**Background**

Commuters who ride to a station, take the train and ride on need a bicycle that folds small enough for a carriage or a car boot, and helps them along without arriving hot or oily. We want a folding electric bicycle for city streets. We plan to make 20,000 a year.

We are a bicycle maker with our own metal forming, cutting, joining, machining, heat treatment, finishing and assembly. Outside suppliers offer castings, forgings, sintered parts, extrusions, mouldings, composites, electronics and standard cycle parts.

**Goals**

- Carry a rider of 90 kg and 20 kg of luggage.
- Fold without tools to 950 x 600 x 800 mm or less, and stay together while carried.
- Weigh no more than 21 kg ready for the street, with lights, mudguards, luggage carrier and parking stand.
- Set the saddle top anywhere from 800 to 950 mm above the ground, and the handlebar over at least 100 mm of height, by hand.
- Give 30 km of assisted riding, planned at 10 Wh/km. The battery is charged indoors and locked to the bicycle in the street.
- Pedal at 60 to 90 rpm at 20 km/h.

**Constraints**

- EN 15194: 250 W rated power, with assistance ending at 25 km/h.
- Folding latches close with no more than 120 N by hand, and no single slip or knock may open one.
- Used all year in rain and road salt. Brakes must work in the wet.
- The drive must not soil clothes or need lubrication.
- Tyres, tubes, pedals and bearings must be standard sizes that an ordinary cycle shop can replace.

---

**What the bicycle has to carry**

I design for 1,000 N on the saddle and 250 N on the carrier, a little above the brief's 90 and 20 kg. With the hands on the bar I put 400 N on the front wheel, and I triple the loads for bumps. With a wheelbase of 1,080 mm and a frame joint halfway along, the joint sees 400 N x 540 mm = 216 N m at rest and about 650 N m over bumps. That moment governs the frame.

**Where it folds**

Folded length sets the wheel size. With 20-inch wheels (406 mm rims, tyres of 252 mm radius) the layout folds to about 855 mm. A 26-inch tyre, about 330 mm in radius, adds 78 mm behind the axle and pushes the seat tube forward by as much: about 1,010 mm, over the limit.

The frame could fold by swinging the rear wheel under, or sideways at a hinge in the main beam. Clean clothes and no lubrication call for a toothed belt, and a rear arm pivoted away from the crank axis would change the belt's length at every fold. I take the beam hinge, which leaves the drive alone. The front half swings 168 degrees until a magnet near one axle meets a striker by the other. The stem folds 185 degrees on its own hinge, whose pin is skewed 40 degrees so that the handlebar comes down beside the front wheel.

**A battery that has to come out**

Thirty kilometres at 10 Wh/km is 300 Wh. Twenty 21700 cells give 36 V x 9.6 Ah = 346 Wh. Stacked four to a layer they measure 42.6 mm square. To draw that pack out through the beam's hinge, I would have to leave only 6 mm of metal on each side of a 55 mm leaf. Instead it goes in the seatpost, a 55 mm tube with a 52 mm bore, which lifts out with the saddle. A key lock blocks the seat clamp's lever.

The post is 480 mm long and can slide right through the seat tube. At full height, with 120 mm still inserted, the saddle's mounting stands about 131 mm behind the top of the seat tube, and the rider sits some 50 mm further back: 1,000 N x 181 mm / 3,280 mm³ = 55 MPa, or about 165 MPa over bumps.

**Frame and hinge**

Aluminium suits the mass limit: a 1 mm steel wall weighs 1.45 times as much as 2 mm of aluminium. Each beam is two 6061 pressings, 44 mm wide together, TIG welded along the middle. At the hinge the front beam is 63 mm high, and 650 N m / 5,840 mm³ gives 111 MPa before the weld's own stress peaks. T6 yields at about 240 MPa.

The hinge pin stands upright on the left and the latch is on the right. Sag presses the faces together at the top, while the lower eye (61 mm below the top edge) and the link (41 mm below) hold them. If they share equally, each carries 650 / (0.061 + 0.041) = 6.4 kN. The eye is held on both sides, so the pin bends with 6.4 kN x (20 x 15 / 35 - 20 / 8) mm = 39 N m. A 12 mm pin sees about 230 MPa; a 10 mm one would see about 400, its yield. Hence a 12 x 80 pin and five knuckles over the leaves' whole height, with two bronze bushes.

The link is an M6 screw in A4-80. It may take more than an equal share, by my estimate up to 7.7 kN: 7,700 N / 20.1 mm² = 383 MPa against 600. The lever's cam has 1.5 mm of throw and rests 14 degrees past centre in a cup, so the link's pull keeps it shut. A sprung catch must also be slid 4.5 mm before the lever will open. The stem has the same latch.

**Letting a belt into a closed frame**

An endless belt can't enter a welded rear triangle. I open the right seatstay at a screwed splice with an 8 mm spacer, which passes a belt about 6 mm thick. The axle plates slide 8 mm forward to let it over the flanges, and 4 mm back to tension it. Pulleys of 55 and 20 teeth give 2.75 to 1, or 4.35 m per crank turn: 77 rpm at 20 km/h.

With 1,500 N on a pedal the cranks reach some 220 MPa. In 6061, which yields at 240, that would leave almost no margin, and a break would throw the rider. They are forged in 7075-T73, which yields at about 385 MPa and stands salt better than the same alloy in T6. Their fatigue is to be tested.

A front hub motor would keep the drive simpler, but it would pull on the lightly loaded wheel. I use a geared rear hub with a freewheel. Its controller lies in the front beam and gives its heat to the beam's left wall.

**Braking on one fork blade**

Rim brakes lose grip when wet, so I use 160 mm discs with cable calipers. A disc puts its torque into the left blade alone. At 1,000 N of braking, the blade carries (1,000 x 252 + 500 x 160) N mm / 1,910 mm³ = 174 MPa just above the brake tab. That asks for 3 mm walls and a tab reaching 160 mm up from the axle.

**Making 20,000 a year**

Press tools pay for the beams and fork shells, and forging dies for the hinge leaves, dropouts, fork ends, cranks, levers and post head. The stem tubes, bar clamp and rims are extruded. The stays are cut from tube, the upper pair bent; the carrier is bent from tube and rod. Discs are stamped, the rear pulley and safety catches sintered, and the front pulley die-cast.

Quenching could move a bore by about 0.25 mm a side, by my estimate. The post has only 0.25 mm of play on its diameter. So the weldments are heat treated with stock in their fits; the seat tube is then bored and honed, the headset seats, bracket threads and hinge bores are cut, and the coating comes last.

Bought parts include the motor, front hub, cell pack, belt, tyres, spokes, bearings, bottom bracket, brake levers and calipers, saddle, pedals, lamps, display, stand, strap and standard fasteners.

**Order of assembly**

Weld, treat, machine and coat the frames, fork and stem. Fit the controller in the front half, pin the halves together and set the latch. Fit the fork, stem and controls, then mudguards and wheels. The crankset goes on next; the belt passes through the splice and the spacer closes it. The fork's strap, carrier, stand and seat clamp follow, and the loaded post goes in last.

**Against the brief**

- Load: not shown yet. Over bumps these sums stay below yield, provided the weldments reach T6, but with little margin in the frame latch's ears. They leave out fatigue and the welds' stress peaks, and the carrier has no sum yet; these must be worked out before release. With the rider 50 mm behind the tilt bolts' middle, one bolt pulls 3 kN x 50 / 19 = 7.9 kN through its yoke over the rails: 7.9 kN x 43 mm / 4 / 240 mm³ = about 350 MPa. A yoke of 6061 would yield at 240, so the yokes are forged in 420 stainless steel, hardened and tempered to yield at 600 MPa. Fatigue is to be tested.
- Folded size: about 855 x 526 x 725 mm by layout, to be measured on the first bicycle. It folds without tools: the latches open by hand, and so does the seat clamp once its key has freed it.
- Staying folded: not met yet. Only its weight would hold the folded stem down. With the bar it weighs about 1.5 kg, so a jolt with the bicycle on its side could swing it out with 45 N x 260 mm = 12 N m. A rubber strap, kept on the right fork blade, hooks round the handlebar. By my estimate its two strands of 45 mm² pull 90 N at 1 MPa, about 200 mm from the pin: 18 N m. The halves have an 80 N magnet about 500 mm from their pin: 40 N m. By my estimate the front half weighs about 6 kg, centred some 450 mm from the pin, so the same jolt gives 180 N x 450 mm = 81 N m. The magnet can't hold that alone, so a second strap must tie the halves together.
- Mass: 19 kg with all equipment as drawn, 2 kg under the limit; to be weighed again with thicker latch ears and a foot.
- Saddle height: met, about 720 to 1,060 mm. Handlebar: met, 135 mm of travel.
- Range: met with a new pack at the planned consumption, 34.6 km. A 13% loss to age or cold would use up the margin, so the pack's worst capacity has to be worked out from its cells' data. Indoor charging: met, with a charger still to be chosen. Locking: met. The lock blocks the lever. A hex key could slacken an ordinary clamp screw, so this one has a pinned five-sided socket with its own key; the handlebar's clamp has the same screw. The battery cover's screws show below the seat tube when the saddle is low, so their sockets are to be filled with epoxy, which isn't in the model yet.
- Cadence: met, 77 rpm.
- EN 15194: the motor is rated at 250 W; the 25 km/h cut-off, the throttle's limit and the standard's tests are still to be proved.
- Latches: about 90 N estimated, to be tested. The second catch is provided.
- Wet braking and salt: to be tested.
- Clean drive and standard wear parts: met. The belt runs dry, and the 50-406 tyres, 9/16-inch pedals, BSA bottom bracket and 41.8 mm headset bearings are shop sizes.

Two other weak spots must go. The frame latch's ears reach an estimated 200 to 215 MPa over bumps, the least margin in the hinge. A break there would throw the rider, so the ears must be thicker, by an amount to be worked out for fatigue; this adds mass. The lever closes round them with only 0.5 mm to spare on each side, so the latch has to be redrawn with them. The folded bicycle has no foot to stand on and could topple onto a passenger: it needs one that folds out, within the folded size. Two limits stay open until the buyer answers. At full height the saddle is about 815 mm from the crank axis, too little for the very tallest riders; a longer post would come nearer the ground when lowered. Taking the battery indoors means taking the saddle too.

The model that follows doesn't have the thicker ears, the foot or the second strap yet. Next:

1. Work out the carrier, the fatigue and the welds' stress peaks. Size and draw the latch ears, and load-test them with the yokes and cranks. Release waits for them.
2. Design the foot and the second strap, and try them and the first strap on a folded bicycle, carried and set down. Release waits for these too.

design.py (build123d, millimetres) builds the pieces and their assembly, and ends with product, the parts list, where each made piece names the folder of its shop programs. Its other words: bodies: what moves as one, the first standing still; joins: how the copies of a body hold; joints: a tree, each at 0 in the pose drawn; stops: copies that meet at the end of a range; couples: gears, screws, belts and cables; rolls: how it runs on the floor; springs: their two ends; cables: drawn only; order: each copy with the way it comes from, and how far; show: about six seconds of the product at work; along: threaded on before the wire is fixed; seat: steadied by a rider; carries: the load of its use; yearly: how many are made in a year; spec: the ratings, loads, sizes and flows of such a product. Part 1 of 4:

FILE: design.py
"""Folding 20-inch pedal-assist bicycle: belt drive, rear hub motor, battery in the seatpost."""
from collections import namedtuple
from functools import cache
from math import acos, asin, atan2, copysign, cos, degrees, hypot, radians, sin, sqrt, tan

from build123d import *
from build123d.topology.shape_core import SkipClean


# ---- Layout
WHEEL_R, TYRE_R, TREAD_HALF, WHEELBASE, FRONT_AXLE_Z = 252, 23.5, 4, 1080, 251.17
HEAD_TILT, SEAT_TILT, STEM_TILT, RAKE = 19, 16, 11, 45
LEAN, STEER, CRANK_ANGLE = 7, 12, 34
BRACKET, SEAT_FOOT, HINGE_AT = (420, 0, 295), (374, 0, 236), (540, 0, 527)
DRAFT, TIGHT = 3, 0.02  # forging draft; how much a seat is smaller than what is pressed into it
PITCH = {4: 0.7, 5: 0.8, 6: 1, 8: 1.25, 12: 1, 14.3: 1.27, 22: 1, 34.8: 1.058}

# ---- Frame
SEAT_TUBE_D, SEAT_TUBE_BORE, SEAT_TUBE_L = 60, 55.25, 349
LEAD_IN = 0.5  # at the mouth of a bore that something slides into
HEAD_TUBE_D, HEAD_TUBE_BORE, HEAD_FOOT, HEAD_TOP = 50, 38, 320, 434
HEADSET_D, HEADSET_BORE, HEADSET_H, HEADSET_CONE = 41.8, 30.2, 7, 2  # IS42 integrated headset with 45 degree seats
RACE_D, STEERER_D, STEERER_BORE = 30, 28.6, 14  # 1 1/8 inch steerer
SHELL_D, SHELL_W, SHELL_THREAD = 42, 68, 34.8  # BSA 1.37 x 24 bottom bracket
SHELL_PITCH = PITCH[SHELL_THREAD]
BEAM_HALF, BEAM_WALL, BEAM_EDGE, BEAM_SLOPE, SCALLOP = 22, 2, 14, 8.5, 3
REAR_OUTLINE = [(560, 562), (345, 525, 45), (295, 566), (335, 422), (356, 463, 40), (459, 488, 22), (408, 335, 18),
                (358, 348), (382, 264), (440, 264, 28), (498, 489, 25), (560, 500)]
FRONT_OUTLINE = [(540, 559), (540, 497), (930, 547), (905, 623)]
SCALLOP_OUTLINE = [(575, 490), (875, 525), (853, 570, 12), (598, 531, 12)]
GROMMET_D, REAR_GROMMET, FRONT_GROMMET = 16, (420, BEAM_HALF, 514), (880, BEAM_HALF, 590)
GUIDE_ALONG = 325  # the cable guide under the front beam
REAR_SPACING, FRONT_SPACING, PLATE_T, DROPOUT_T = 135, 100, 6, 10  # standard hub widths
DROPOUT_Y = REAR_SPACING / 2 + PLATE_T + DROPOUT_T / 2
DROPOUT_NOSE = 97
PLATE_SCREWS, RACK_EYE, GUARD_EYE = [(3, 33), (55, 3)], (-30, 56), (-31, 39)
TENSION_AT, TENSION_L, VENT_D = (34, 33), 25, 3  # belt tension screw; vent of a welded tube
SLIDE_BACK, SLIDE_ON = 4, 8  # the axle plates slide back to tighten the belt, and forward to let it over the flanges
CHAINSTAY_W, CHAINSTAY_H, STAY_WALL, CHAINSTAY_SLOPE, CHAINSTAY_TOE, CHAINSTAY_L = 16, 30, 1.8, 9.5, 14, 262
SEATSTAY_D, SEATSTAY_SLOPE, SEATSTAY_FOOT = 22, 25, (-8, 64.5)
SPLICE_SCREWS, SPLICE_TONGUE, SPLICE_FLAT, BELT_GAP = (0, 17), 25, -3, 8
SPLICE_LAP, SPLICE_L = SPLICE_TONGUE + BELT_GAP, 41
BRIDGE_D, BRIDGE_L = 14, 92

# ---- Hinges and latches. A leaf lies with its face on z = 0, its latch toward +x and its pin toward -x.
LEAF_T, NECK_ROOT, BUSH_WALL, END_PLAY, PIN_SCREW_L = 17, 14, 1, 0.2, 4
Hinge = namedtuple("Hinge", "pin pin_d width r room eyes eye_l")  # r: the knuckles' radius; room: what is kept clear round the pin; eyes: where the bushed knuckles lie along it
FRAME_JOINT = Hinge(40, 12, 80, 12, 14, (-20, 20), 20)  # five knuckles over the leaves' whole height: the lower eye holds against the frame's sag, in double shear
STEM_JOINT = Hinge(34, 8, 35, 8, 11, (0,), 12)
FRAME_FOLD, STEM_FOLD, STEM_SKEW = 168, 185, 40
LINK_X, EAR_X, EAR_W, LINK_Z, BARREL_Z, BARREL_D, BARREL_FLAT = 33, 41, 22, 9, -22.5, 10, 4.45
CAM_R, CAM_THROW, PAST_CENTRE, CUP_DEPTH = 8.5, 1.5, 14, 1.5
LATCH_W, LATCH_L, LATCH_WALL, CLEVIS = 28, 100, 2.5, 10.4
CATCH_W, CATCH_L, CATCH_BUTTON, CATCH_TRAVEL = 14, 28.5, (9.5, 17.5), 4.5  # a safety catch's lengths run from the tip of its hook
CATCH_PIN, CATCH_PIN_D, CATCH_Z, LIP_X, LIP_TOP = 15.5, 4, 2.5, 35.3, 21.5
SPRING_D, SPRING_WIRE, SPRING_L, SPRING_POCKET = 4.5, 0.5, 13, 7.5

# ---- Cam clamps
Collar = namedtuple("Collar", "bore wall height lip lever", defaults=[0, 0])  # it squeezes a slit tube; its lip lies on the tube's end, clear of what slides
CLAMP_R, CLAMP_THROW, CLAMP_W, LUG_HALF, LIP_H, SLIT, WASHER_T = 8, 1.5, 18, 11, 2, 5, 2
LOCK_AT, LOCK_LUG, LOCK_TRAVEL = (-46, 42.5), 11, 7  # the battery lock on the seat collar

# ---- Fork, stem and handlebar; heights run along the steering axis from the front axle
ARCH_TOP, BLADE_Y, BLADE_FOOT, BLADE_WALL = 292, 55, 38, 3
BLADE_DEEP, BLADE_WIDE, ARCH_HIGH = (25, 37, 40), (17, 23, 26), 34  # the blades' oval at the foot, halfway and at the shoulder
BLADE_TILT = degrees(asin(RAKE / ARCH_TOP))
CROWN_Z, CROWN_TOP, STEERER_FOOT, STEERER_TOP = 288.5, 318.5, 272, 477
FORK_END_T, STAY_EYE, BRAKE_TAB, TAB_PROUD, NUT_RECESS = 7, (-27, 6), 160, 3.5, 2
STEM_FOOT, STEM_FACE, PINCH_Z = 442, 486, (-16, -33)
OUTER_D, OUTER_L, INNER_D, INNER_L, STEM_H = 35, 238, 28, 220, 348
KEY_W, KEY_DEEP, STOP_Z, BAR_DROP, BAR_RISE = 6, 2.5, 175, 85, 50  # the stem's key and its stop screw
BAR_D, BAR_MIDDLE, BAR_BORE, BAR_L, BAR_FOOT, SLEEVE_L = 22.2, 25.4, 16, 590, 18, 120  # 7/8 inch at the controls and 1 inch at the clamp
GRIP_D, GRIP_BORE, GRIP_L, LEVER_Y, LEVER_DROP = 31, 21, 126, 132, 38
STEM_COLLAR, BAR_COLLAR = Collar(OUTER_D + 0.1, 4, 18, INNER_D + 1, 66), Collar(BAR_MIDDLE + 0.1, 4, 40)

# ---- Seatpost battery; heights run from the top of the post tube
POST_D, POST_BORE, POST_L, POST_OUT = 55, 52, 480, 134
SPIGOT_L, HEAD_ROOM, HEAD_ROOM_TOP, COVER_L, PAD_T = 30, 42, 46, 16, 8
INSERTION, STOP_BEAD = 120, 2  # the least length of post in the seat tube
CRADLE_AT, LAMP_BOLT, SADDLE_BOSS_HALF, RAIL_D, RAIL_Y, RAIL_Z = (-7, 92), (-47, 80), 18, 7, 21.5, 1.5  # standard saddle rails, 43 apart
ROCKER_R, CRADLE_HALF, CRADLE_T, HEAD_DROP, YOKE_X, YOKE_T, GROOVE = 16, 27, 7, 10, 19, 11, 2
SOCKET_R, SOCKET_Z, SOCKET_ANGLES = 26, 13, (180, 230)
SEAT_COLLAR = Collar(SEAT_TUBE_D + 0.1, 4.5, 20, POST_D + 1, 75)
PACK_L = POST_L - SPIGOT_L - COVER_L - 2 * PAD_T

# ---- Controller
CASE_L, CASE_W, CASE_H, CASE_WALL, CASE_SIDE, CAP_T = 150, 26, 38, 1.8, 4, 2
BOARD_L, BOARD_W, BOARD_T, BOARD_Y = 141.6, 34, 1.6, 6.8
PHASE_X = (43, 60, 77)
BOARD_WIRES = [(14, 12.4), (14, -12.4), *((x - 1, 0.2) for x in PHASE_X)]  # battery plus and minus, motor phases
CASE_SCREWS, CASE_SCREW_Z, TRUNK_D = (22, 110), -10, 11

# ---- Wheels
RIM_R, RIM_BED, BEAD_R, RIM_TOP, RIM_HALF = 186, 188.2, 203, 209, 12.5  # ETRTO 406
SPOKES, SPOKE_D, ELBOW, FLANGE_Y, FLANGE_T = 36, 2, 4.3, 24, 3
Lacing = namedtuple("Lacing", "circle swing length")
FRONT_LACING, REAR_LACING = Lacing(27, 40, 170.7), Lacing(60, 20, 136.35)  # two crosses and one
DISC_D, DISC_T, DISC_BORE, DISC_PCD = 160, 2, 34, 44  # six-bolt disc mount
DISC_SEAT, TAPE_T = {FRONT_SPACING: 10.5, REAR_SPACING: 15.25}, 0.8  # from the left locknut, as on standard hubs; rim tape
Mount = namedtuple("Mount", "spacing face far near angle pads")  # the tab's face, its two holes' radii, and the angles of the far hole and the pads
FRONT_MOUNT, REAR_MOUNT = Mount(FRONT_SPACING, 54, 87.3, 49.7, 116, 140), Mount(REAR_SPACING, 67.5, 78.1, 39.9, 21, 47)  # IS 2000 caliper mounts
CALIPER_BOLTS, ADAPTER_T = 51, 10

# ---- Drive
BELT_PITCH, BELT_W, BELT_Y, FRONT_TEETH, REAR_TEETH, PULLEY_W = 11, 12, 55.5, 55, 20, 17
PEDAL_THREAD, PEDAL_TILT = 14.3, (-45, 35)  # 9/16 x 20
CRANK_L, CRANK_Y, SPIDER_PCD, SPIDER_T, WEB_T = 170, 64, 130, 7, 5
SQUARE, SQUARE_TAPER, SPINDLE_END = 12.65, 2, 127.5 / 2  # JIS square taper
FREEHUB_D, SPLINES = 35, 9  # nine-spline cassette body

# ---- Rack, mudguards, stand
RACK_Z, RACK_HALF, RACK_TUBE, RACK_ROD, RACK_BEND, TAB_T, TAB_L = 553, 55, 10, 8, 20, 3, 40
GUARD_R, GUARD_HALF, GUARD_RISE, GUARD_T, WIRE_D = 272, 28, 15, 1.2, 3.5
FRONT_GUARD, REAR_GUARD, STAY_ANGLE = (70, 174), (3, 168), 153
STRIP_W, STRIP_T, STRIP_BEND, LAMP_SLOPE = 20, 2, 3, 35
STAND_AT, STAND_WAY, STAND_SCREWS, FOOT_R = (45, 93, 198), (0, 0.68, -0.73), [(36, -30), (54, -30)], 9  # KSA 18 stand mount

# ---- Where the parts of the bicycle lie
POSE = Rot(0, 0, -90) * Pos(0, TREAD_HALF, 0) * Rot(-LEAN, 0, 0) * Pos(0, -TREAD_HALF, 0)
SIDE = Location(Plane.XZ)  # a side view, with z toward the drive side
REAR_AXLE = Pos(0, 0, WHEEL_R) * SIDE
SEAT = Pos(SEAT_FOOT) * Rot(0, -SEAT_TILT, 0)
POST = SEAT * Pos(0, 0, SEAT_TUBE_L + POST_OUT)
CRADLE = Pos(CRADLE_AT[0], 0, CRADLE_AT[1]) * Rot(0, SEAT_TILT, 0)  # within the post
SADDLE = POST * CRADLE
HEAD = Pos(WHEELBASE, 0, FRONT_AXLE_Z) * Rot(0, -HEAD_TILT, 0) * Pos(-RAKE, 0, 0)
FORK = HEAD * Rot(0, 0, STEER)
FRONT_AXLE = FORK * Pos(RAKE, 0, 0) * SIDE
BLADES = Pos(RAKE, 0, 0) * Rot(0, -BLADE_TILT, 0) * Location(Plane.YZ)  # within the fork
FRAME_HINGE = Location(Plane(HINGE_AT, x_dir=(0, -1, 0), z_dir=(1, 0, 0)))
STEM_HINGE = FORK * Pos(0, 0, STEM_FACE) * Rot(0, 0, STEM_SKEW)
STEM = FORK * Pos(2, 0, STEM_FACE + LEAF_T) * Rot(0, STEM_TILT, 0)
BAR = STEM * Pos(0, 0, STEM_H)
CHAINSTAYS = Pos(DROPOUT_NOSE, 0, WHEEL_R) * Rot(0, -CHAINSTAY_SLOPE, 0)
SEATSTAYS = Pos(SEATSTAY_FOOT[0], 0, WHEEL_R + SEATSTAY_FOOT[1]) * Rot(0, -SEATSTAY_SLOPE, 0)
CASE = Pos(600, BEAM_HALF - SCALLOP - BEAM_WALL - CASE_W / 2, 531) * Rot(0, -BEAM_SLOPE, 0)
CRANKS = Pos(BRACKET) * SIDE * Rot(0, 0, CRANK_ANGLE)
RIGHT, LEFT = -1, 1
SEATSTAY_Y = {side: DROPOUT_Y - DROPOUT_T / 2 - SPLICE_FLAT - BELT_GAP * (side == RIGHT) for side in (RIGHT, LEFT)}

# ---- Features that many pieces share
Bore = namedtuple("Bore", "at along d depth kind", defaults=["drill"])  # kind: drill, stop, flat (its floor), ream, sink (for an M6 head), tap (through) or blind (tapped)
Slot = namedtuple("Slot", "plane w h r depth root", defaults=[0])  # milled down from its plane; root: the radius round its floor
SINK_D = 13.44  # ISO 10642 M6


def spot(frame, *xyz):
    return (frame * Pos(*xyz)).position


def way(frame, *xyz):
    return (spot(frame, *xyz) - frame.position).normalized()


def polar(r, angle):
    return r * cos(radians(angle)), r * sin(radians(angle))


def corner(a, b, c, r):
    """Start, middle and end of the arc of radius r in the corner at b."""
    u, v = (a - b).normalized(), (c - b).normalized()
    half = radians(u.get_angle(v)) / 2
    return b + u * (r / tan(half)), b + (u + v).normalized() * (r / sin(half) - r), b + v * (r / tan(half))


def chain(marks):
    """A wire along straights through points and arcs: each mark is one point or the three of an arc."""
    arcs = [Edge.make_three_point_arc(*m) for m in marks if len(m) == 3]
    lines = [Edge.make_line(a[-1], b[0]) for a, b in zip(marks, marks[1:]) if (a[-1] - b[0]).length > 1e-4]
    return Wire(lines + arcs)


def outline(points):
    """A face from corners (x, y) or (x, y, radius)."""
    v = [Vector(p[:2]) for p in points]
    marks = [corner(v[k - 1], v[k], v[(k + 1) % len(v)], p[2]) if len(p) > 2 else (v[k],) for k, p in enumerate(points)]
    face = Face(chain([*marks, marks[0][:1]]))
    return face if face.normal_at().Z > 0 else -face


def oblong(x0, x1, y0, y1, r):
    return outline([(x0, y0, r), (x1, y0, r), (x1, y1, r), (x0, y1, r)])


def disc(d, x=0, y=0):
    return Face(Wire.make_circle(d / 2, Plane((x, y, 0))))


def stadium(a, b, d):
    """A bar with round ends about two points."""
    a, b = Vector(a), Vector(b)
    on = (b - a).normalized() * d / 2
    side = Vector(-on.Y, on.X)
    return Face(chain([(a + side, a - on, a - side), (b - side, b + on, b + side), (a + side,)]))


def slab(face, up, down=0, edge=0, draft=DRAFT):
    """A forged or moulded block: it tapers both ways from the parting at its face, and has rounded edges."""
    with BuildPart() as p:
        for height, sense in ((up, 1), (down, -1)):
            if height:
                extrude(face if sense > 0 else -face, height, taper=draft)
                if edge and height > edge:
                    fillet(p.faces().sort_by(Axis.Z)[-1 if sense > 0 else 0].edges(), edge)
    return p.part


def turned(profile):
    """A round piece about z, from corners (r, z) or (r, z, radius)."""
    return Solid.revolve(Plane.XZ * outline(profile), 360, Axis.Z)


def rod(at, along, d, length):
    return Solid.make_cylinder(d / 2, length, Plane(at, z_dir=along))


def bent(points, radius, d, wall=0):
    """Rod or tube bent through corner points."""
    v = [Vector(p) for p in points]
    path = chain([(v[0],), *(corner(*v[k - 1:k + 2], radius) for k in range(1, len(v) - 1)), (v[-1],)])
    start = Plane(v[0], z_dir=v[1] - v[0])
    return Solid.sweep(Face(Wire.make_circle(d / 2, start), [Wire.make_circle(d / 2 - wall, start)] if wall else []), path)


def tube(d, bore, length):
    with BuildPart() as p:
        with BuildSketch():
            Circle(d / 2)
            Circle(bore / 2, mode=Mode.SUBTRACT)
        extrude(amount=length)
    return p.part


def machine(cuts):
    """Takes bores and slots out of the piece that is being built."""
    tools = []
    for c in cuts:
        if isinstance(c, Slot):
            shape = disc(c.w) if c.w == c.h == 2 * c.r else oblong(-c.w / 2, c.w / 2, -c.h / 2, c.h / 2, c.r)
            room = Solid.extrude(c.plane * shape, c.plane.z_dir * -c.depth)
            tools.append(room.fillet(c.root, room.faces().sort_by(Axis(c.plane.location))[0].edges()) if c.root else room)
        else:
            tools.append(rod(c.at, c.along, c.d, c.depth))
            if c.kind == "blind":
                tools.append(rod(c.at, c.along, c.d - PITCH[c.d], c.depth + 3 * PITCH[c.d]))
            if c.kind == "sink":
                tools.append(Solid.make_cone(SINK_D / 2, c.d / 2, (SINK_D - c.d) / 2, Plane(c.at, z_dir=c.along)))
    add(tools, mode=Mode.SUBTRACT)


def finished(blank, cuts):
    with BuildPart() as p:
        add(blank)
        machine(cuts)
    return p.part


def down(x, y, z, d, depth, kind="drill"):
    return Bore((x, y, z), (0, 0, -1), d, depth, kind)


def top(x, y, z):
    return Plane((x, y, z))


def under(x, y, z):
    return Plane((x, y, z), (1, 0, 0), (0, 0, -1))


# ---- Frame tubes and pressings

SEAT_SLIT = Slot(Plane((0, -SEAT_TUBE_D / 2, SEAT_TUBE_L - 10), x_dir=(0, 0, 1), z_dir=(0, -1, 0)), 44, 5, 2.5, 4)


def make_seat_tube():
    """The post passes right through; the whole bore is bored and honed once the welded frame has been heat treated."""
    r = SEAT_TUBE_BORE / 2
    return finished(turned([(SEAT_TUBE_D / 2, 0), (SEAT_TUBE_D / 2, SEAT_TUBE_L), (r + LEAD_IN, SEAT_TUBE_L), (r, SEAT_TUBE_L - LEAD_IN), (r, 0)]), [SEAT_SLIT])


HEAD_L, SEAT_R, SEAT_DEPTH = HEAD_TOP - HEAD_FOOT, HEADSET_D / 2 + 0.1, HEADSET_H - HEADSET_CONE - 0.1
HEAD_OUTSIDE = [(23, 0), (HEAD_TUBE_D / 2, 18), (HEAD_TUBE_D / 2, HEAD_L - 16), (23.5, HEAD_L)]
HEAD_SEAT = [(SEAT_R, 0), (SEAT_R, SEAT_DEPTH), (HEAD_TUBE_BORE / 2, SEAT_DEPTH + SEAT_R - HEAD_TUBE_BORE / 2)]


def make_head_tube():
    return turned([*HEAD_OUTSIDE, *((r, HEAD_L - z) for r, z in HEAD_SEAT), *HEAD_SEAT[::-1]])


SHELL_TAPPED, SHELL_BORE = 16, 33.7


def make_bracket_shell():
    ends = [(SHELL_THREAD / 2, 0), (SHELL_THREAD / 2, SHELL_TAPPED), (SHELL_BORE / 2, SHELL_TAPPED)]
    return turned([(SHELL_D / 2, SHELL_W), (SHELL_D / 2, 0), *ends, *((r, SHELL_W - z) for r, z in ends[::-1])])


def beam_form(points, inset):
    """The right half of a beam in side view, as the press forms it: the outer face, or with an inset the inner one."""
    with BuildPart() as p:
        with BuildSketch():
            add(outline(points))
        extrude(amount=BEAM_HALF)
        ends = [(Vector(a) + Vector(b)) / 2 for a, b in zip(points, points[1:] + points[:1]) if len(a) == len(b) == 2]
        ends = ends[::2] if len(points) == 4 else ends
        is_end = lambda e: any((e.center() - m - Vector(0, 0, e.center().Z)).length < 0.1 for m in ends)
        fillet([e for e in p.faces().sort_by(Axis.Z)[-1].edges() if not is_end(e)], BEAM_EDGE)
        if inset:
            walls = p.part
            offset(amount=-inset, openings=[f for f in p.faces() if is_end(f) and f.geom_type == GeomType.PLANE] + [p.faces().sort_by(Axis.Z)[0]])
            return walls - p.part
    return p.part


@cache
def rear_form(inset):
    return beam_form(REAR_OUTLINE, inset)


@cache
def front_form(inset):
    with BuildPart() as p:
        add(beam_form(FRONT_OUTLINE, inset))
        with BuildSketch(Plane.XY.offset(BEAM_HALF - SCALLOP - inset)) as floor:
            add(outline(SCALLOP_OUTLINE))
            offset(amount=inset * 0.25 - 3, kind=Kind.INTERSECTION)
        with BuildSketch(Plane.XY.offset(BEAM_HALF + 1 - inset)) as rim:
            add(outline(SCALLOP_OUTLINE))
            offset(amount=inset * 0.25 + 4, kind=Kind.INTERSECTION)
        loft(ruled=True, mode=Mode.SUBTRACT)
    return p.part


def handed(shape, side, frame):
    """A right-hand shape of the side view, for that side, in the coordinates of the tube that it is welded to."""
    return frame.inverse() * SIDE * (shape if side == RIGHT else shape.mirror(Plane.XY))


def wall_hole(frame, point, d):
    """Through the left wall of a beam, in the coordinates of the tube that it is welded to."""
    return Bore(spot(frame.inverse(), point[0], BEAM_HALF, point[2]), (0, -1, 0), d, 8)


REAR_BEAM_HOLES = [wall_hole(SEAT, REAR_GROMMET, GROMMET_D), wall_hole(SEAT, (400, 0, 274), 4)]  # cables and drain
UNDERSIDE = Vector(FRONT_OUTLINE[2]) - Vector(FRONT_OUTLINE[1])
GUIDE = Pos(FRONT_OUTLINE[1][0], -4, FRONT_OUTLINE[1][1]) * Rot(0, -degrees(atan2(UNDERSIDE.Y, UNDERSIDE.X)), 0) * Pos(GUIDE_ALONG, 0, 0)
GUIDE_HOLES = [Bore(spot(HEAD.inverse() * GUIDE, 0, 0, 0), way(HEAD.inverse() * GUIDE, 0, 0, 1), 2.8, 4)]
FRONT_BEAM_HOLES = [wall_hole(HEAD, FRONT_GROMMET, GROMMET_D), *(wall_hole(HEAD, tuple(spot(CASE, x, 0, CASE_SCREW_Z)), 4.5) for x in CASE_SCREWS)]

def make_rear_beam(side):
    """Half of the rear beam with its brace."""
    with BuildPart() as p:
        add(handed((rear_form(0) - rear_form(BEAM_WALL)).split(Plane.YZ.offset(HINGE_AT[0] - LEAF_T), Keep.BOTTOM), side, SEAT))
        Cylinder(SEAT_TUBE_D / 2, 1000, mode=Mode.SUBTRACT)
        add(SEAT.inverse() * rod(Vector(BRACKET) - Vector(0, 30, 0), (0, 1, 0), SHELL_D, 60), mode=Mode.SUBTRACT)
        if side == LEFT:
            machine(REAR_BEAM_HOLES)
    return p.part


def make_front_beam(side):
    """Half of the front beam."""
    with BuildPart() as p:
        add(handed((front_form(0) - front_form(BEAM_WALL)).split(Plane.YZ.offset(HINGE_AT[0] + LEAF_T), Keep.TOP), side, HEAD))
        Cylinder(HEAD_TUBE_D / 2, 1000, mode=Mode.SUBTRACT)
        machine(FRONT_BEAM_HOLES if side == LEFT else GUIDE_HOLES)
    return p.part


def chainstay_at(side):
    return CHAINSTAYS * Pos(0, side * DROPOUT_Y, 0) * Rot(0, 0, -side * CHAINSTAY_TOE)


CHAINSTAY_VENT = Bore((25, 0, -CHAINSTAY_H / 2), (0, 0, 1), VENT_D, 3)

def make_chainstay(side):
    local = chainstay_at(side).inverse()
    with BuildPart() as p:
        with BuildSketch(Plane.YZ.offset(-10)):
            RectangleRounded(CHAINSTAY_W, CHAINSTAY_H, 6)
            RectangleRounded(CHAINSTAY_W - 2 * STAY_WALL, CHAINSTAY_H - 2 * STAY_WALL, 6 - STAY_WALL, mode=Mode.SUBTRACT)
        extrude(amount=CHAINSTAY_L + 10)
        split(bisect_by=Plane(local * Plane.YZ.offset(DROPOUT_NOSE).location))
        add(local * SEAT * rod((0, 0, 0), (0, 0, 1), SEAT_TUBE_D, SEAT_TUBE_L), mode=Mode.SUBTRACT)
        machine([CHAINSTAY_VENT])
    return p.part


SEATSTAY_BEND = 90


def seatstay_path(side):
    return [(x, side * y, 0) for x, y in ((SPLICE_L, SEATSTAY_Y[side]), (90, SEATSTAY_Y[side]), (268, 39), (334, 12))]


def seatstay_vent(side):
    return Bore((SPLICE_L + 16, side * SEATSTAY_Y[side], -SEATSTAY_D / 2), (0, 0, 1), VENT_D, 3)


def make_seatstay(side):
    with BuildPart() as p:
        add(bent(seatstay_path(side), SEATSTAY_BEND, SEATSTAY_D, STAY_WALL))
        add(SEATSTAYS.inverse() * SEAT * rod((0, 0, 0), (0, 0, 1), SEAT_TUBE_D, SEAT_TUBE_L), mode=Mode.SUBTRACT)
        machine([seatstay_vent(side)])
    return p.part


# The splice's flat (+x) is screwed to the inner face of the dropout; on the right with a spacer, which comes out to let the endless belt through.
SPLICE = [(0, -12), (10, -12, 8), (10, SPLICE_LAP + 2), (SEATSTAY_D / 2, SPLICE_L), (9.1, SPLICE_L), (9.1, SPLICE_L + 9), (8.1, SPLICE_L + 10), (0, SPLICE_L + 10)]
SPLICE_CUTS = [Slot(Plane((11, 0, SPLICE_LAP - 25), x_dir=(0, 0, 1), z_dir=(1, 0, 0)), 50, 36, 7, 11 - SPLICE_FLAT),
               *(Bore((SPLICE_FLAT, 0, z), (-1, 0, 0), 5, 8, "tap") for z in SPLICE_SCREWS)]


def make_splice():
    return finished(turned(SPLICE), SPLICE_CUTS)


SPACER = (-8, SPLICE_LAP - 1, 16)  # its two ends and its width
SPACER_CUTS = [Bore((SPLICE_FLAT + BELT_GAP, 0, z), (-1, 0, 0), 5.5, BELT_GAP) for z in SPLICE_SCREWS]


def make_splice_spacer():
    first, last, width = SPACER
    with BuildPart() as p:
        with Locations((SPLICE_FLAT + BELT_GAP / 2, 0, (first + last) / 2)):
            Box(BELT_GAP, width, last - first)
        machine(SPACER_CUTS)
    return p.part


def bridge_at(stays, height):
    """Where a bridge lies on a pair of stays and touches the mudguard; its x points at the axle."""
    axle = spot(stays.inverse(), 0, 0, WHEEL_R)
    rise = height / 2 + BRIDGE_D / 2
    centre = spot(stays, axle.X + sqrt((GUARD_R + BRIDGE_D / 2) ** 2 - (rise - axle.Z) ** 2), 0, rise)
    return Location(Plane(centre, x_dir=Vector(0, 0, WHEEL_R) - centre, z_dir=(0, 1, 0)))


BRIDGES = [bridge_at(SEATSTAYS, SEATSTAY_D), bridge_at(CHAINSTAYS, CHAINSTAY_H)]
BRIDGE_CUTS = [Bore((BRIDGE_D / 2, 0, 0), (-1, 0, 0), 5, BRIDGE_D, "tap"),
               *(Bore((0, 0, s * BRIDGE_L / 2), (0, 0, -s), 5, 12, "blind") for s in (1, -1))]


def make_bridge():
    return finished(rod((0, 0, -BRIDGE_L / 2), (0, 0, 1), BRIDGE_D, BRIDGE_L), BRIDGE_CUTS)


# ---- Dropouts and fork ends, drawn in side view about their axle

def on_seatstay(along, across=0):
    at = spot(REAR_AXLE.inverse() * SEATSTAYS, along, 0, across)
    return at.X, at.Y


@cache
def dropout_forging():
    with BuildPart() as p:
        add(slab(outline([(90, -15, 4), (90, 14, 4), (62, 15, 40), (20, 33, 30), (-3, 57, 3), (*on_seatstay(SPLICE_TONGUE, -8), 5),
                          (*on_seatstay(SPLICE_TONGUE, 8), 5), (-22, 66, 10), (-39, 64, 7), (-39, 31, 7), (-14, 31, 10), (-4, 22, 10), (16, 14, 12), (26, -2, 20), (44, -18, 25)]),
                 DROPOUT_T / 2, DROPOUT_T / 2, 1.5))
        add(slab(oblong(74, DROPOUT_NOSE, -18, 18, 4), 9.5, 9.5, 3))
        add(slab(oblong(8, TENSION_AT[0], TENSION_AT[1] - 8, TENSION_AT[1] + 5.5, 2), DROPOUT_T / 2, DROPOUT_T / 2, 1.5))
    return p.part


DROPOUT_CUTS = [*(Slot(top(x + (SLIDE_ON - SLIDE_BACK) / 2, y, DROPOUT_T / 2), SLIDE_ON + SLIDE_BACK + 6.6, 6.6, 3.3, DROPOUT_T) for x, y in PLATE_SCREWS),  # belt tension
                *(down(*on_seatstay(s), DROPOUT_T / 2, 5.5, DROPOUT_T) for s in SPLICE_SCREWS),
                *(down(*eye, DROPOUT_T / 2, 5, DROPOUT_T, "tap") for eye in (RACK_EYE, GUARD_EYE)),
                Bore((*TENSION_AT, 0), (-1, 0, 0), 5, TENSION_L - 2, "tap")]  # its screw pushes the upper plate screw back


def make_dropout():
    return finished(dropout_forging(), DROPOUT_CUTS)


def caliper_bolts(mount, turn=0):
    """The far hole and the near one."""
    apart = degrees(acos((mount.far ** 2 + mount.near ** 2 - CALIPER_BOLTS ** 2) / (2 * mount.far * mount.near)))
    return [polar(mount.far, mount.angle - turn), polar(mount.near, mount.angle + apart - turn)]


def ear(hole, *corners):
    """Corners (x, y, radius) of an outline, measured from a hole."""
    return [(hole[0] + x, hole[1] + y, r) for x, y, r in corners]


AXLE_SLOT = [(-15, -16, 3), (-5.1, -16, 3), (-5.1, 6, 3), (5.1, 6, 3), (5.1, -16, 3)]  # for the M12 motor axle's 10 mm flats
PLATE_FRONT, (REAR_FAR, REAR_NEAR) = 65, caliper_bolts(REAR_MOUNT)
PLATE_OUTLINE = {RIGHT: [*AXLE_SLOT, (PLATE_FRONT, -12, 8), (PLATE_FRONT, 13, 8), (8, 46, 8), (-15, 36, 8)],
                 LEFT: [*AXLE_SLOT, (22, -16, 3), (22, -41, 8), (PLATE_FRONT, -41, 8), (PLATE_FRONT, REAR_FAR[1] - 9, 3), *ear(REAR_FAR, (10, -9, 8), (10, 9.5, 8)),
                        *ear(REAR_NEAR, (16, 4, 10), (4, 13, 10)), (-15, 42, 8)]}


def plate_cuts(side):
    """The left plate carries the caliper, so that it slides with the disc; the screws' heads lie flush behind the dropout."""
    taps, sunk = (PLATE_SCREWS, []) if side == RIGHT else (PLATE_SCREWS + STAND_SCREWS, caliper_bolts(REAR_MOUNT))
    return [down(*at, PLATE_T, 6, PLATE_T, "tap") for at in taps] + [Bore((*at, 0), (0, 0, 1), 6.6, PLATE_T, "sink") for at in sunk]


def make_axle_plate(side):
    with BuildPart() as p:
        extrude(outline(PLATE_OUTLINE[side]), PLATE_T)
        machine(plate_cuts(side))
    return p.part


SHOULDER_Z = ARCH_TOP - BLADE_Y


def blade_size(sizes, height):
    """On the parabola through the sizes at the foot, halfway and the shoulder."""
    (foot, half, shoulder), t = sizes, (height - BLADE_FOOT) / (SHOULDER_Z - BLADE_FOOT)
    return foot * (1 - t) * (1 - 2 * t) + 4 * half * t * (1 - t) + shoulder * t * (2 * t - 1)


def on_blade(height, behind=0):
    at = spot(Rot(0, 0, BLADE_TILT), -behind, height, 0)
    return at.X, at.Y


def behind_blade(height, gap):
    return on_blade(height, blade_size(BLADE_DEEP, height) / 2 + gap)


FRONT_FAR, FRONT_NEAR = caliper_bolts(FRONT_MOUNT)


@cache
def fork_end_forging(side):
    """The left one has a long tab, which is welded up the back of the blade and spreads the brake's torque."""
    half, boss = FORK_END_T / 2, BLADE_WIDE[0] / 2 + 1
    outboard = BLADE_Y - FRONT_SPACING / 2 - half
    with BuildPart() as p:
        slot = [(-14, -2, 2), (-14, -15, 4), (-5.2, -15, 2), (-5.2, 5.05, 5), (5.2, 5.05, 5), (5.2, -15, 2), (14, -15, 4)]
        add(slab(outline([*slot, (14, 8, 20), (4, 33, 4), (-17, 31, 4), (-35, 15, 7), (-35, -2, 7)]), half, half, 1))
        with Locations(Rot(0, 0, BLADE_TILT)):
            add(slab(oblong(-14, 14, BLADE_FOOT - 10, BLADE_FOOT, 4), boss - side * outboard, boss + side * outboard, 2))
        if side == LEFT:
            seam = [(*behind_blade(height, 0.2), 100) for height in (70, 100, 130)]
            add(slab(outline([(-14, 20, 3), (*behind_blade(BLADE_FOOT - 1, 0.2), 3), *seam, (*behind_blade(BRAKE_TAB, 0.2), 2), (*behind_blade(BRAKE_TAB, 6), 2),
                              *ear(FRONT_FAR, (-9, 6, 12), (-9, -7, 7), (-1, -15, 7)), *ear(FRONT_NEAR, (2, 12, 5), (-8, 5, 6), (-8, -8, 7))]), half, half + TAB_PROUD, 1))
    return p.part


def fork_end_cuts(side):
    """The washer lies in a recess, which keeps the wheel in if its nut comes loose. The caliper's seat is faced."""
    face = FORK_END_T / 2
    cuts = [Slot(top(0, 0, face) if side == RIGHT else under(0, 0, -face), 21, 21, 10.5, NUT_RECESS),
            down(*STAY_EYE, face, 5, FORK_END_T, "tap"), down(*on_blade(20), face, 5, FORK_END_T)]
    if side == LEFT:
        cuts += [Slot(top(FRONT_FAR[0] - 8, (FRONT_FAR[1] + FRONT_NEAR[1]) / 2, face), 30, CALIPER_BOLTS + 14, 7, FRONT_MOUNT.face - FRONT_SPACING / 2),
                 *(down(*at, face, 6.6, FORK_END_T + TAB_PROUD) for at in (FRONT_FAR, FRONT_NEAR))]
    return cuts


def make_fork_end(side):
    return finished(fork_end_forging(side), fork_end_cuts(side))


# ---- Fork

def half_oval(wide, deep):
    return Edge.make_ellipse(wide / 2, deep / 2, start_angle=0, end_angle=180)


def fork_form(section):
    """Lofts section(wide, deep) up one blade, over the arch and down the other."""
    ring = lambda x, y, angle, *size: Plane((x, y, 0), x_dir=(*polar(1, angle), 0), z_dir=(*polar(1, angle - 90), 0)) * section(*size)
    heights = (BLADE_FOOT, (BLADE_FOOT + SHOULDER_Z) / 2, SHOULDER_Z)
    with BuildPart() as p:
        add(Solid.make_loft([ring(BLADE_Y * cos(radians(a)), SHOULDER_Z + BLADE_Y * sin(radians(a)), a,
                                  BLADE_WIDE[2] + (ARCH_HIGH - BLADE_WIDE[2]) * sin(radians(a)) ** 2, BLADE_DEEP[2]) for a in range(0, 181, 15)]))
        for s in (1, -1):
            add(Solid.make_loft([ring(s * BLADE_Y, z, 90 - 90 * s, *size) for z, *size in zip(heights, BLADE_WIDE, BLADE_DEEP)]))
    return p.part


def half_ring(wide, deep):
    ends = [Edge.make_line((s * wide / 2, 0), (s * (wide / 2 - BLADE_WALL), 0)) for s in (1, -1)]
    return Wire([half_oval(wide, deep), half_oval(wide - 2 * BLADE_WALL, deep - 2 * BLADE_WALL), *ends])


def fork_shell_at(front):
    return BLADES * Rot(0, 0 if front else 180, 0)


def fork_shell_holes(front):
    local = fork_shell_at(front).inverse()
    return [Bore(spot(local, 0, 0, 330), way(local, 0, 0, -1), RACE_D, 80),
            Bore(spot(local, 30 if front else -30, 0, CROWN_Z), way(local, -1 if front else 1, 0, 0), 6.6, 20)]


def make_fork_shell(front):
    """Half of both blades and their arch."""
    return finished(fork_form(half_ring), fork_shell_holes(front))


RACE_R, CONE_R, RING_UP = RACE_D / 2, HEADSET_BORE / 2 + HEADSET_CONE, 0.8
STEERER = [(STEERER_D / 2 - 0.5, STEERER_TOP), (STEERER_D / 2, STEERER_TOP - 0.5), (STEERER_D / 2, HEAD_FOOT + 50), (RACE_R, HEAD_FOOT + 10),
           (RACE_R, HEAD_FOOT + CONE_R - RACE_R), (CONE_R + HEAD_FOOT - CROWN_TOP, CROWN_TOP)]
CROWN = [(23, CROWN_TOP), (23, CROWN_TOP - 2.5), (RACE_R, CROWN_TOP - 11.5), (RACE_R, STEERER_FOOT)]
STEERER_CUTS = [Bore((RACE_D / 2, 0, CROWN_Z), (-1, 0, 0), 6.6, RACE_D), Bore((0, 0, STEERER_FOOT), (0, 0, 1), STEERER_BORE, 105), down(0, 0, STEERER_TOP, 6, 21, "blind")]


def make_steerer():
    """One piece with the crown, whose cone seats the lower bearing. It is solid where the stem grips it."""
    return finished(turned([(0, STEERER_TOP), *STEERER, *CROWN, (0, STEERER_FOOT)]), STEERER_CUTS)


SLIP, COVER_H = STEERER_D / 2 + 0.05, STEM_FOOT - HEAD_TOP - RING_UP
HEADSET_COVER = [(SLIP, 0), (23.5, 0), (23.5, COVER_H - 2), (21.5, COVER_H), (SLIP, COVER_H)]
TOP_CAP = [(3.3, 0), (16.3, 0), (16.3, 3.5), (15.8, 4), (3.3, 4)]


def make_headset_cover():
    return turned(HEADSET_COVER)


def make_top_cap():
    return turned(TOP_CAP)


# ---- Folding hinges

CAM_AT = polar(CAM_THROW, 90 + PAST_CENTRE)  # across and along the link
NECK_H = 12.2
CUP_R = CAM_R + CAM_THROW
SEAT_Z = BARREL_Z + CUP_R - CUP_DEPTH


def knuckle(hinge, width, sense):
    """The knuckle with its neck, which runs into the leaf above (1) or below (-1) the face."""
    x, r = -hinge.pin, hinge.r
    with BuildPart() as p:
        with BuildSketch(Plane.XZ):
            with Locations((x, 0)):
                Circle(r)
            add(outline([(x, 0), (-NECK_ROOT, 0), (-NECK_ROOT, sense * (r + 7)), (x + polar(r, 108)[0], sense * polar(r, 108)[1])]))
        extrude(amount=width, both=True)
        add(slab(oblong(x - 25, x + 25, -width / 2, width / 2, 4), LEAF_T - 1, LEAF_T - 1), mode=Mode.INTERSECT)
    return p.part


def seat_leaf(body, hinge):
    """The leaf with the knuckles that hold the pin, and the ear in whose cup the latch's cam bears."""
    with BuildPart() as p:
        add([body, knuckle(hinge, hinge.width, -1)])
        add(slab(oblong(15, EAR_X, -EAR_W / 2, EAR_W / 2, 3), 0, -SEAT_Z, 1.5) - rod((LINK_X, -EAR_W, BARREL_Z), (0, 1, 0), 2 * CUP_R, 2 * EAR_W))
    return p.part


def eye_span(hinge):
    return hinge.eyes[-1] - hinge.eyes[0] + hinge.eye_l


def link_leaf(body, hinge):
    """The leaf with the bushed eyes, and the ear that carries the latch and has a lip for its catch."""
    with BuildPart() as p:
        add([body, knuckle(hinge, eye_span(hinge) + 3, 1)])
        add(slab(oblong(15, EAR_X, -EAR_W / 2, EAR_W / 2, 3), LEAF_T, 0, 2))
        with Locations((0, 0, LEAF_T - 3)):
            add(slab(oblong(LIP_X, EAR_X - 0.9, -7.5, 7.5, 1.5), LIP_TOP - LEAF_T + 3, 0, 0.8))
    return p.part


def pin_screw(hinge, r):
    """On the axis of the set screw that locks the pin in one knuckle"""
    return -hinge.pin - r, hinge.eyes[0] + hinge.eye_l / 2 + 5.5, 0


def seat_leaf_cuts(hinge):
    return [Slot(top(LINK_X + 5.5, 0, 0), 20, 7, 3, 0.2 - SEAT_Z),
            Bore((-hinge.pin, hinge.width / 2, 0), (0, -1, 0), hinge.pin_d - TIGHT, hinge.width, "ream"), Bore(pin_screw(hinge, hinge.r), (1, 0, 0), 4, hinge.r - 2, "tap")]


def link_leaf_cuts(hinge):
    return [Slot(Plane((EAR_X, 0, LINK_Z - 4), x_dir=(0, 0, 1), z_dir=(1, 0, 0)), 20, 7.4, 2.5, 15),
            Bore((-hinge.pin, eye_span(hinge) / 2, 0), (0, -1, 0), hinge.pin_d + 2 * BUSH_WALL, eye_span(hinge), "ream"),
            Bore((LINK_X, EAR_W / 2, LINK_Z), (0, -1, 0), BARREL_D, EAR_W, "ream")]


def frame_gap(y, width):
    """Room for a knuckle of the other leaf."""
    return Slot(Plane((-FRAME_JOINT.pin - FRAME_JOINT.r, y, 0), x_dir=(0, 0, 1), z_dir=(-1, 0, 0)), 54, width, 7, FRAME_JOINT.r + FRAME_JOINT.room, 1.5)


BETWEEN_EYES = eye_span(FRAME_JOINT) - 2 * FRAME_JOINT.eye_l
REAR_GAPS = [frame_gap(y, FRAME_JOINT.eye_l + END_PLAY) for y in FRAME_JOINT.eyes]
FRONT_GAPS = [frame_gap(k * (BETWEEN_EYES + FRAME_JOINT.eye_l), BETWEEN_EYES) for k in (-1, 0, 1)]


def frame_leaf(sense):
    """The body of a frame leaf, with a window for the cables and the controller."""
    with BuildPart() as p:
        add(slab(oblong(-27.5, 27.5, -41, 41, 21), LEAF_T * (sense > 0), LEAF_T * (sense < 0), 2, 13))
        add(slab(oblong(-14, 14, -25, 21, 4), LEAF_T * (sense > 0), LEAF_T * (sense < 0), draft=-DRAFT), mode=Mode.SUBTRACT)
    return p.part


@cache
def rear_leaf_forging():
    return seat_leaf(frame_leaf(-1), FRAME_JOINT)


@cache
def front_leaf_forging():
    return link_leaf(frame_leaf(1), FRAME_JOINT)


def make_rear_leaf():
    return finished(rear_leaf_forging(), REAR_GAPS + seat_leaf_cuts(FRAME_JOINT))


def make_front_leaf():
    return finished(front_leaf_forging(), FRONT_GAPS + link_leaf_cuts(FRAME_JOINT))


BASE_H, CAP_SEAT = STEM_FACE - STEM_FOOT, 6
PINCH = Rot(0, 0, -90 - STEM_SKEW)  # x toward the slit, y toward the screw heads
PINCH_X, PINCH_SEAT = 20, 8
STEM_GAP_X = STEM_JOINT.room - STEM_JOINT.pin - 14


@cache
def stem_base_forging():
    with BuildPart() as p:
        add(turned([(0, 0), (25, 0), (24.5, -8, 2), (22.5, -10, 2), (20, -BASE_H, 1.5), (0, -BASE_H)]))
        add(PINCH * slab(oblong(10, 28, -14, 14, 4), 0, BASE_H, 2))
    return seat_leaf(p.part, STEM_JOINT)


STEM_BASE_CUTS = [Slot(top(0, 0, 0), 33, 33, 16.5, CAP_SEAT), Slot(top(0, 0, -CAP_SEAT), STEERER_D + 0.1, STEERER_D + 0.1, STEERER_D / 2 + 0.05, BASE_H - CAP_SEAT),
                  Slot(top(STEM_GAP_X, 0, STEM_JOINT.r), 28, STEM_JOINT.eye_l + END_PLAY, 2.5, STEM_JOINT.r + 15), *seat_leaf_cuts(STEM_JOINT),
                  Slot(Plane(spot(PINCH, 28, 0, -BASE_H / 2), x_dir=(0, 0, 1), z_dir=way(PINCH, 1, 0, 0)), BASE_H + 8, 4, 2, 15),
                  Slot(Plane(spot(PINCH, PINCH_X + 4, 20, sum(PINCH_Z) / 2), x_dir=(0, 0, 1), z_dir=way(PINCH, 0, 1, 0)), 28, 19, 5.5, 20 - PINCH_SEAT),
                  *(Bore(spot(PINCH, PINCH_X, PINCH_SEAT, z), way(PINCH, 0, -1, 0), 6.6, PINCH_SEAT - 1.5, "stop") for z in PINCH_Z),
                  *(Bore(spot(PINCH, PINCH_X, -2, z), way(PINCH, 0, -1, 0), 6, 13, "tap") for z in PINCH_Z)]


def make_stem_base():
    return finished(stem_base_forging(), STEM_BASE_CUTS)


@cache
def stem_leaf_forging():
    return link_leaf(turned([(0, 0), (25, 0), (24.5, 8, 2), (21, 10, 3), (20.5, LEAF_T, 1), (0, LEAF_T)]), STEM_JOINT)

STEM_LEAF_CUTS = [*(Slot(under(STEM_GAP_X, s * (STEM_JOINT.eye_l / 2 + 5), -STEM_JOINT.r), 28, 10, 3, STEM_JOINT.r + NECK_H) for s in (1, -1)),
                  *link_leaf_cuts(STEM_JOINT), down(0, 0, LEAF_T, 22, LEAF_T)]


def make_stem_leaf():
    return finished(stem_leaf_forging(), STEM_LEAF_CUTS)


LATCH_BACK, CATCH_Y, NOSE = EAR_X - LINK_X, LEAF_T - BARREL_Z + 1, 12
SPRING_FOOT = CATCH_L - SPRING_POCKET


def latch_channel():
    inside = LATCH_W / 2 - LATCH_WALL
    return Pos(0, 0, LATCH_BACK) * slab(outline([(-inside, NOSE), (inside, NOSE), *((x, CATCH_Y + SPRING_FOOT + SPRING_L - 0.1, 2) for x in (inside, -inside))]), 0, 18, draft=-1.5)


@cache
def latch_forging():
    """A channel with the cam in its nose; y runs along it from the barrel, and its back faces +z."""
    cam, back, tail, inside = (CAM_AT[1], CAM_AT[0]), LATCH_BACK + LATCH_WALL, CAM_AT[1] - CAM_R, LATCH_W / 2 - LATCH_WALL
    with BuildPart() as p:
        with BuildSketch(Plane.YZ):
            add(outline([(0, -4.5), (56, -4.5, 40), (LATCH_L, -0.5), (LATCH_L, back), (NOSE - 2, back, 10), (0, CAM_R - 1)]))
        extrude(amount=LATCH_W, both=True)
        add([latch_channel(), slab(outline([(-inside, -NOSE), (inside, -NOSE), (inside, NOSE - 0.2), (-inside, NOSE - 0.2)]), 12, 12, draft=-1.5)], mode=Mode.SUBTRACT)
        with BuildSketch(Plane.YZ), Locations(cam):
            Circle(CAM_R)
        extrude(amount=LATCH_W, both=True)
        plan = outline([(-LATCH_W / 2, tail - 5), (LATCH_W / 2, tail - 5), *((s * LATCH_W / 2, tail + LATCH_L, 11) for s in (1, -1))])
        add(slab(plan, back, 10, draft=1.5), mode=Mode.INTERSECT)
    return p.part

LATCH_CUTS = [Slot(under(0, 1, -10), CLEVIS, 2 * NOSE, 2.5, 18.3),
              Slot(under(0, CATCH_Y + (sum(CATCH_BUTTON) + CATCH_TRAVEL) / 2, LATCH_BACK), CATCH_W + 0.4, CATCH_BUTTON[1] - CATCH_BUTTON[0] + CATCH_TRAVEL + 3, 2, LATCH_WALL),
              Bore((LATCH_W / 2, 0, 0), (-1, 0, 0), BARREL_D, LATCH_W, "ream"),
              Bore((LATCH_W / 2, CATCH_Y + CATCH_PIN, CATCH_Z), (-1, 0, 0), CATCH_PIN_D - TIGHT, LATCH_W, "ream")]


def make_latch_lever():
    return finished(latch_forging(), LATCH_CUTS)


def catch_section():
    """Along the lever and toward its back: the hook with its ramp, the ribbed button, and the slot for the pin."""
    hook, roof, (first, last) = LIP_X - LINK_X - 0.3, LATCH_BACK - 0.2, CATCH_BUTTON
    ribs = [(last - k, 12.5 - 0.6 * (k % 2 == 0)) for k in range(round(last - first) + 1)]
    with BuildSketch() as s:
        add(outline([(0, hook, 0.3), (0, hook - 0.9, 0.3), (4.5, hook - 5.4, 1), (CATCH_L, hook - 5.4, 1), (CATCH_L, roof, 1), (last, roof, 0.5), *ribs, (first, roof, 0.5),
                     (4.2, roof, 0.5), (4.2, hook, 0.5)]))
        add(stadium((CATCH_PIN - CATCH_TRAVEL, CATCH_Z), (CATCH_PIN, CATCH_Z), CATCH_PIN_D + 0.1), mode=Mode.SUBTRACT)
    return s.face()


CATCH_CUTS = [Bore((0, CATCH_L, CATCH_Z), (0, -1, 0), SPRING_D + 0.5, SPRING_POCKET, "flat")]


def make_safety_catch():
    """It snaps under the leaf's lip as the lever shuts, and must be slid toward the tip before the lever will open."""
    with BuildPart() as p:
        extrude(Plane.YZ * catch_section(), CATCH_W / 2, both=True)
        machine(CATCH_CUTS)
    return p.part


def make_catch_spring():
    return tube(SPRING_D, SPRING_D - 2 * SPRING_WIRE, SPRING_L)


def barrel_profile(length):
    r = BARREL_D / 2 - 0.08
    return [(0, -length / 2), (r, -length / 2), (r, length / 2 - 0.5), (r - 0.5, length / 2), (0, length / 2)]


BARREL_TAP, BARREL_HOLE = [Bore((5, 0, 0), (-1, 0, 0), 6, BARREL_D, "tap")], [Bore((5, 0, 0), (-1, 0, 0), 6.1, BARREL_D)]
LINK_L = LINK_Z - BARREL_Z


def make_cam_barrel():
    return finished(turned(barrel_profile(CLAMP_W - 1)), BARREL_TAP)


def make_latch_barrel():
    """The link screw's head bears on its flat; turning the screw sets the latch's pull."""
    return finished(turned(barrel_profile(LATCH_W - 1)).split(Plane.YZ.offset(-BARREL_FLAT)), BARREL_HOLE)


# ---- Cam clamps. A collar's slit lies toward +x, and its lever on the +y side.

CLAMP_CAM = polar(CLAMP_THROW, PAST_CENTRE - 90)
CLAMP_CUP = CLAMP_R + CLAMP_THROW - 0.06  # beside its slot, the draft makes the cam that much smaller
CLAMP_Y = LUG_HALF + WASHER_T + CLAMP_CUP


def screw_x(collar):
    return round(sqrt((collar.bore / 2 + collar.wall) ** 2 - LUG_HALF ** 2) + 7)


def collar_outline(collar):
    with BuildSketch() as s:
        Circle(collar.bore / 2 + collar.wall)
        add(oblong(0, screw_x(collar) + 7, -LUG_HALF, LUG_HALF, 3))
    return s.face()


def collar_slit(collar, width, depth):
    return Slot(Plane((screw_x(collar) + 7, 0, 0), x_dir=(0, 0, 1), z_dir=(1, 0, 0)), collar.height + 8, width, width / 2, depth)


def collar_screw(collar):
    """The screw is free in both lugs and threaded only in the cam's barrel, so that turning it, or its knob, sets the squeeze."""
    return [Bore((screw_x(collar), LUG_HALF, 0), (0, -1, 0), 6.6, 2 * LUG_HALF)]


@cache
def collar_forging(collar):
    half = collar.height / 2
    with BuildPart() as p:
        add(slab(disc(collar.bore + 2 * collar.wall), half, half, 1.5))
        add(slab(oblong(collar.bore / 2 - 6, screw_x(collar) + 7, -LUG_HALF, LUG_HALF, 3), half, half, 1.5))
        if collar == SEAT_COLLAR:
            x, y = LOCK_AT
            add(slab(outline([(-22, 19), (x + LOCK_LUG, 30, 4), (x + LOCK_LUG, y + 10, 4), (x, y + 10, 4), (x, 27, 10), (-27, 13)]), half, half, 1.5))
        add(slab(disc(collar.lip - 4), half, half, draft=-5), mode=Mode.SUBTRACT)
    return p.part


def collar_cuts(collar):
    mouth = top(0, 0, collar.height / 2) if collar == STEM_COLLAR else under(0, 0, -collar.height / 2)
    return [Slot(mouth, collar.bore, collar.bore, collar.bore / 2, collar.height - LIP_H), Slot(mouth.offset(LIP_H - collar.height), collar.lip, collar.lip, collar.lip / 2, LIP_H),
            collar_slit(collar, SLIT, screw_x(collar) + 8 - collar.lip / 2), *collar_screw(collar),
            *[Bore((*LOCK_AT, 0), (1, 0, 0), 12, LOCK_LUG, "tap")] * (collar == SEAT_COLLAR)]


def make_collar(collar):
    return finished(collar_forging(collar), collar_cuts(collar))


def bar_clamp_section():
    with BuildSketch() as s:
        add(collar_outline(BAR_COLLAR))
        add(Rot(0, 0, -135) * oblong(0, BAR_FOOT, -15, 15, 1))
        Circle(BAR_COLLAR.bore / 2, mode=Mode.SUBTRACT)
    return s.face()


BAR_SLIT = collar_slit(BAR_COLLAR, 4, 14)


def make_bar_clamp():
    with BuildPart() as p:
        extrude(bar_clamp_section(), BAR_COLLAR.height / 2, both=True)
        machine([BAR_SLIT, *collar_screw(BAR_COLLAR)])
    return p.part


@cache
def cam_lever_forging(collar):
    """The cam lies round the origin, and the handle wraps round the collar."""
    centre = Vector(-screw_x(collar), -CLAMP_Y)
    r, first = centre.length - 2, degrees(atan2(CLAMP_Y, screw_x(collar))) + 5
    with BuildSketch() as handle:
        with BuildLine():
            arc = CenterArc(centre, r, first, degrees(collar.lever / r))
        SlotArc(arc, 5.5)
    with BuildPart() as p:
        add(slab(disc(2 * CLAMP_R, *CLAMP_CAM), CLAMP_W / 2, CLAMP_W / 2, 1, 1))
        add(slab(handle.face(), 7, 7, 1.5))
    return p.part


CAM_LEVER_CUTS = [Slot(Plane((10, 0, 0), x_dir=(0, 1, 0), z_dir=(1, 0, 0)), 28, 7, 3, 13), down(0, 0, CLAMP_W / 2, BARREL_D, CLAMP_W, "ream")]


@cache
def make_cam_lever(collar):
    return finished(cam_lever_forging(collar), CAM_LEVER_CUTS)


def make_cam_washer():
    """The cam turns in its cup, and its lip over the end of the lug keeps the cup in line."""
    with BuildPart() as p:
        add([slab(oblong(-6.5, 9.2, -8, 8, 2), WASHER_T + 2, draft=1), slab(oblong(7.1, 9.2, -6, 6, 0.5), 0, 5, draft=1)])
        add(rod((0, -CLAMP_W, WASHER_T + CLAMP_CUP), (0, 1, 0), 2 * CLAMP_CUP, 2 * CLAMP_W), mode=Mode.SUBTRACT)
        machine([down(0, 0, WASHER_T + 2, 6.4, WASHER_T + 2)])
    return p.part


KNOB = [(6, 0), (6, 4), (4.6, 7.5), (4.6, 14), (6, 16), (6, 22), (5.2, 24)]
KNOB_CUTS = [Bore((0, 0, 0), (0, 0, 1), 6, 14, "blind")]


def make_clamp_knob():
    return finished(turned([(0, 0), *KNOB, (0, KNOB[-1][1])]), KNOB_CUTS)


# ---- Stem and handlebar

STEM_SLIT = Slot(Plane((OUTER_D / 2, 0, OUTER_L - 12), x_dir=(0, 0, 1), z_dir=(1, 0, 0)), 44, 4, 2, 4)
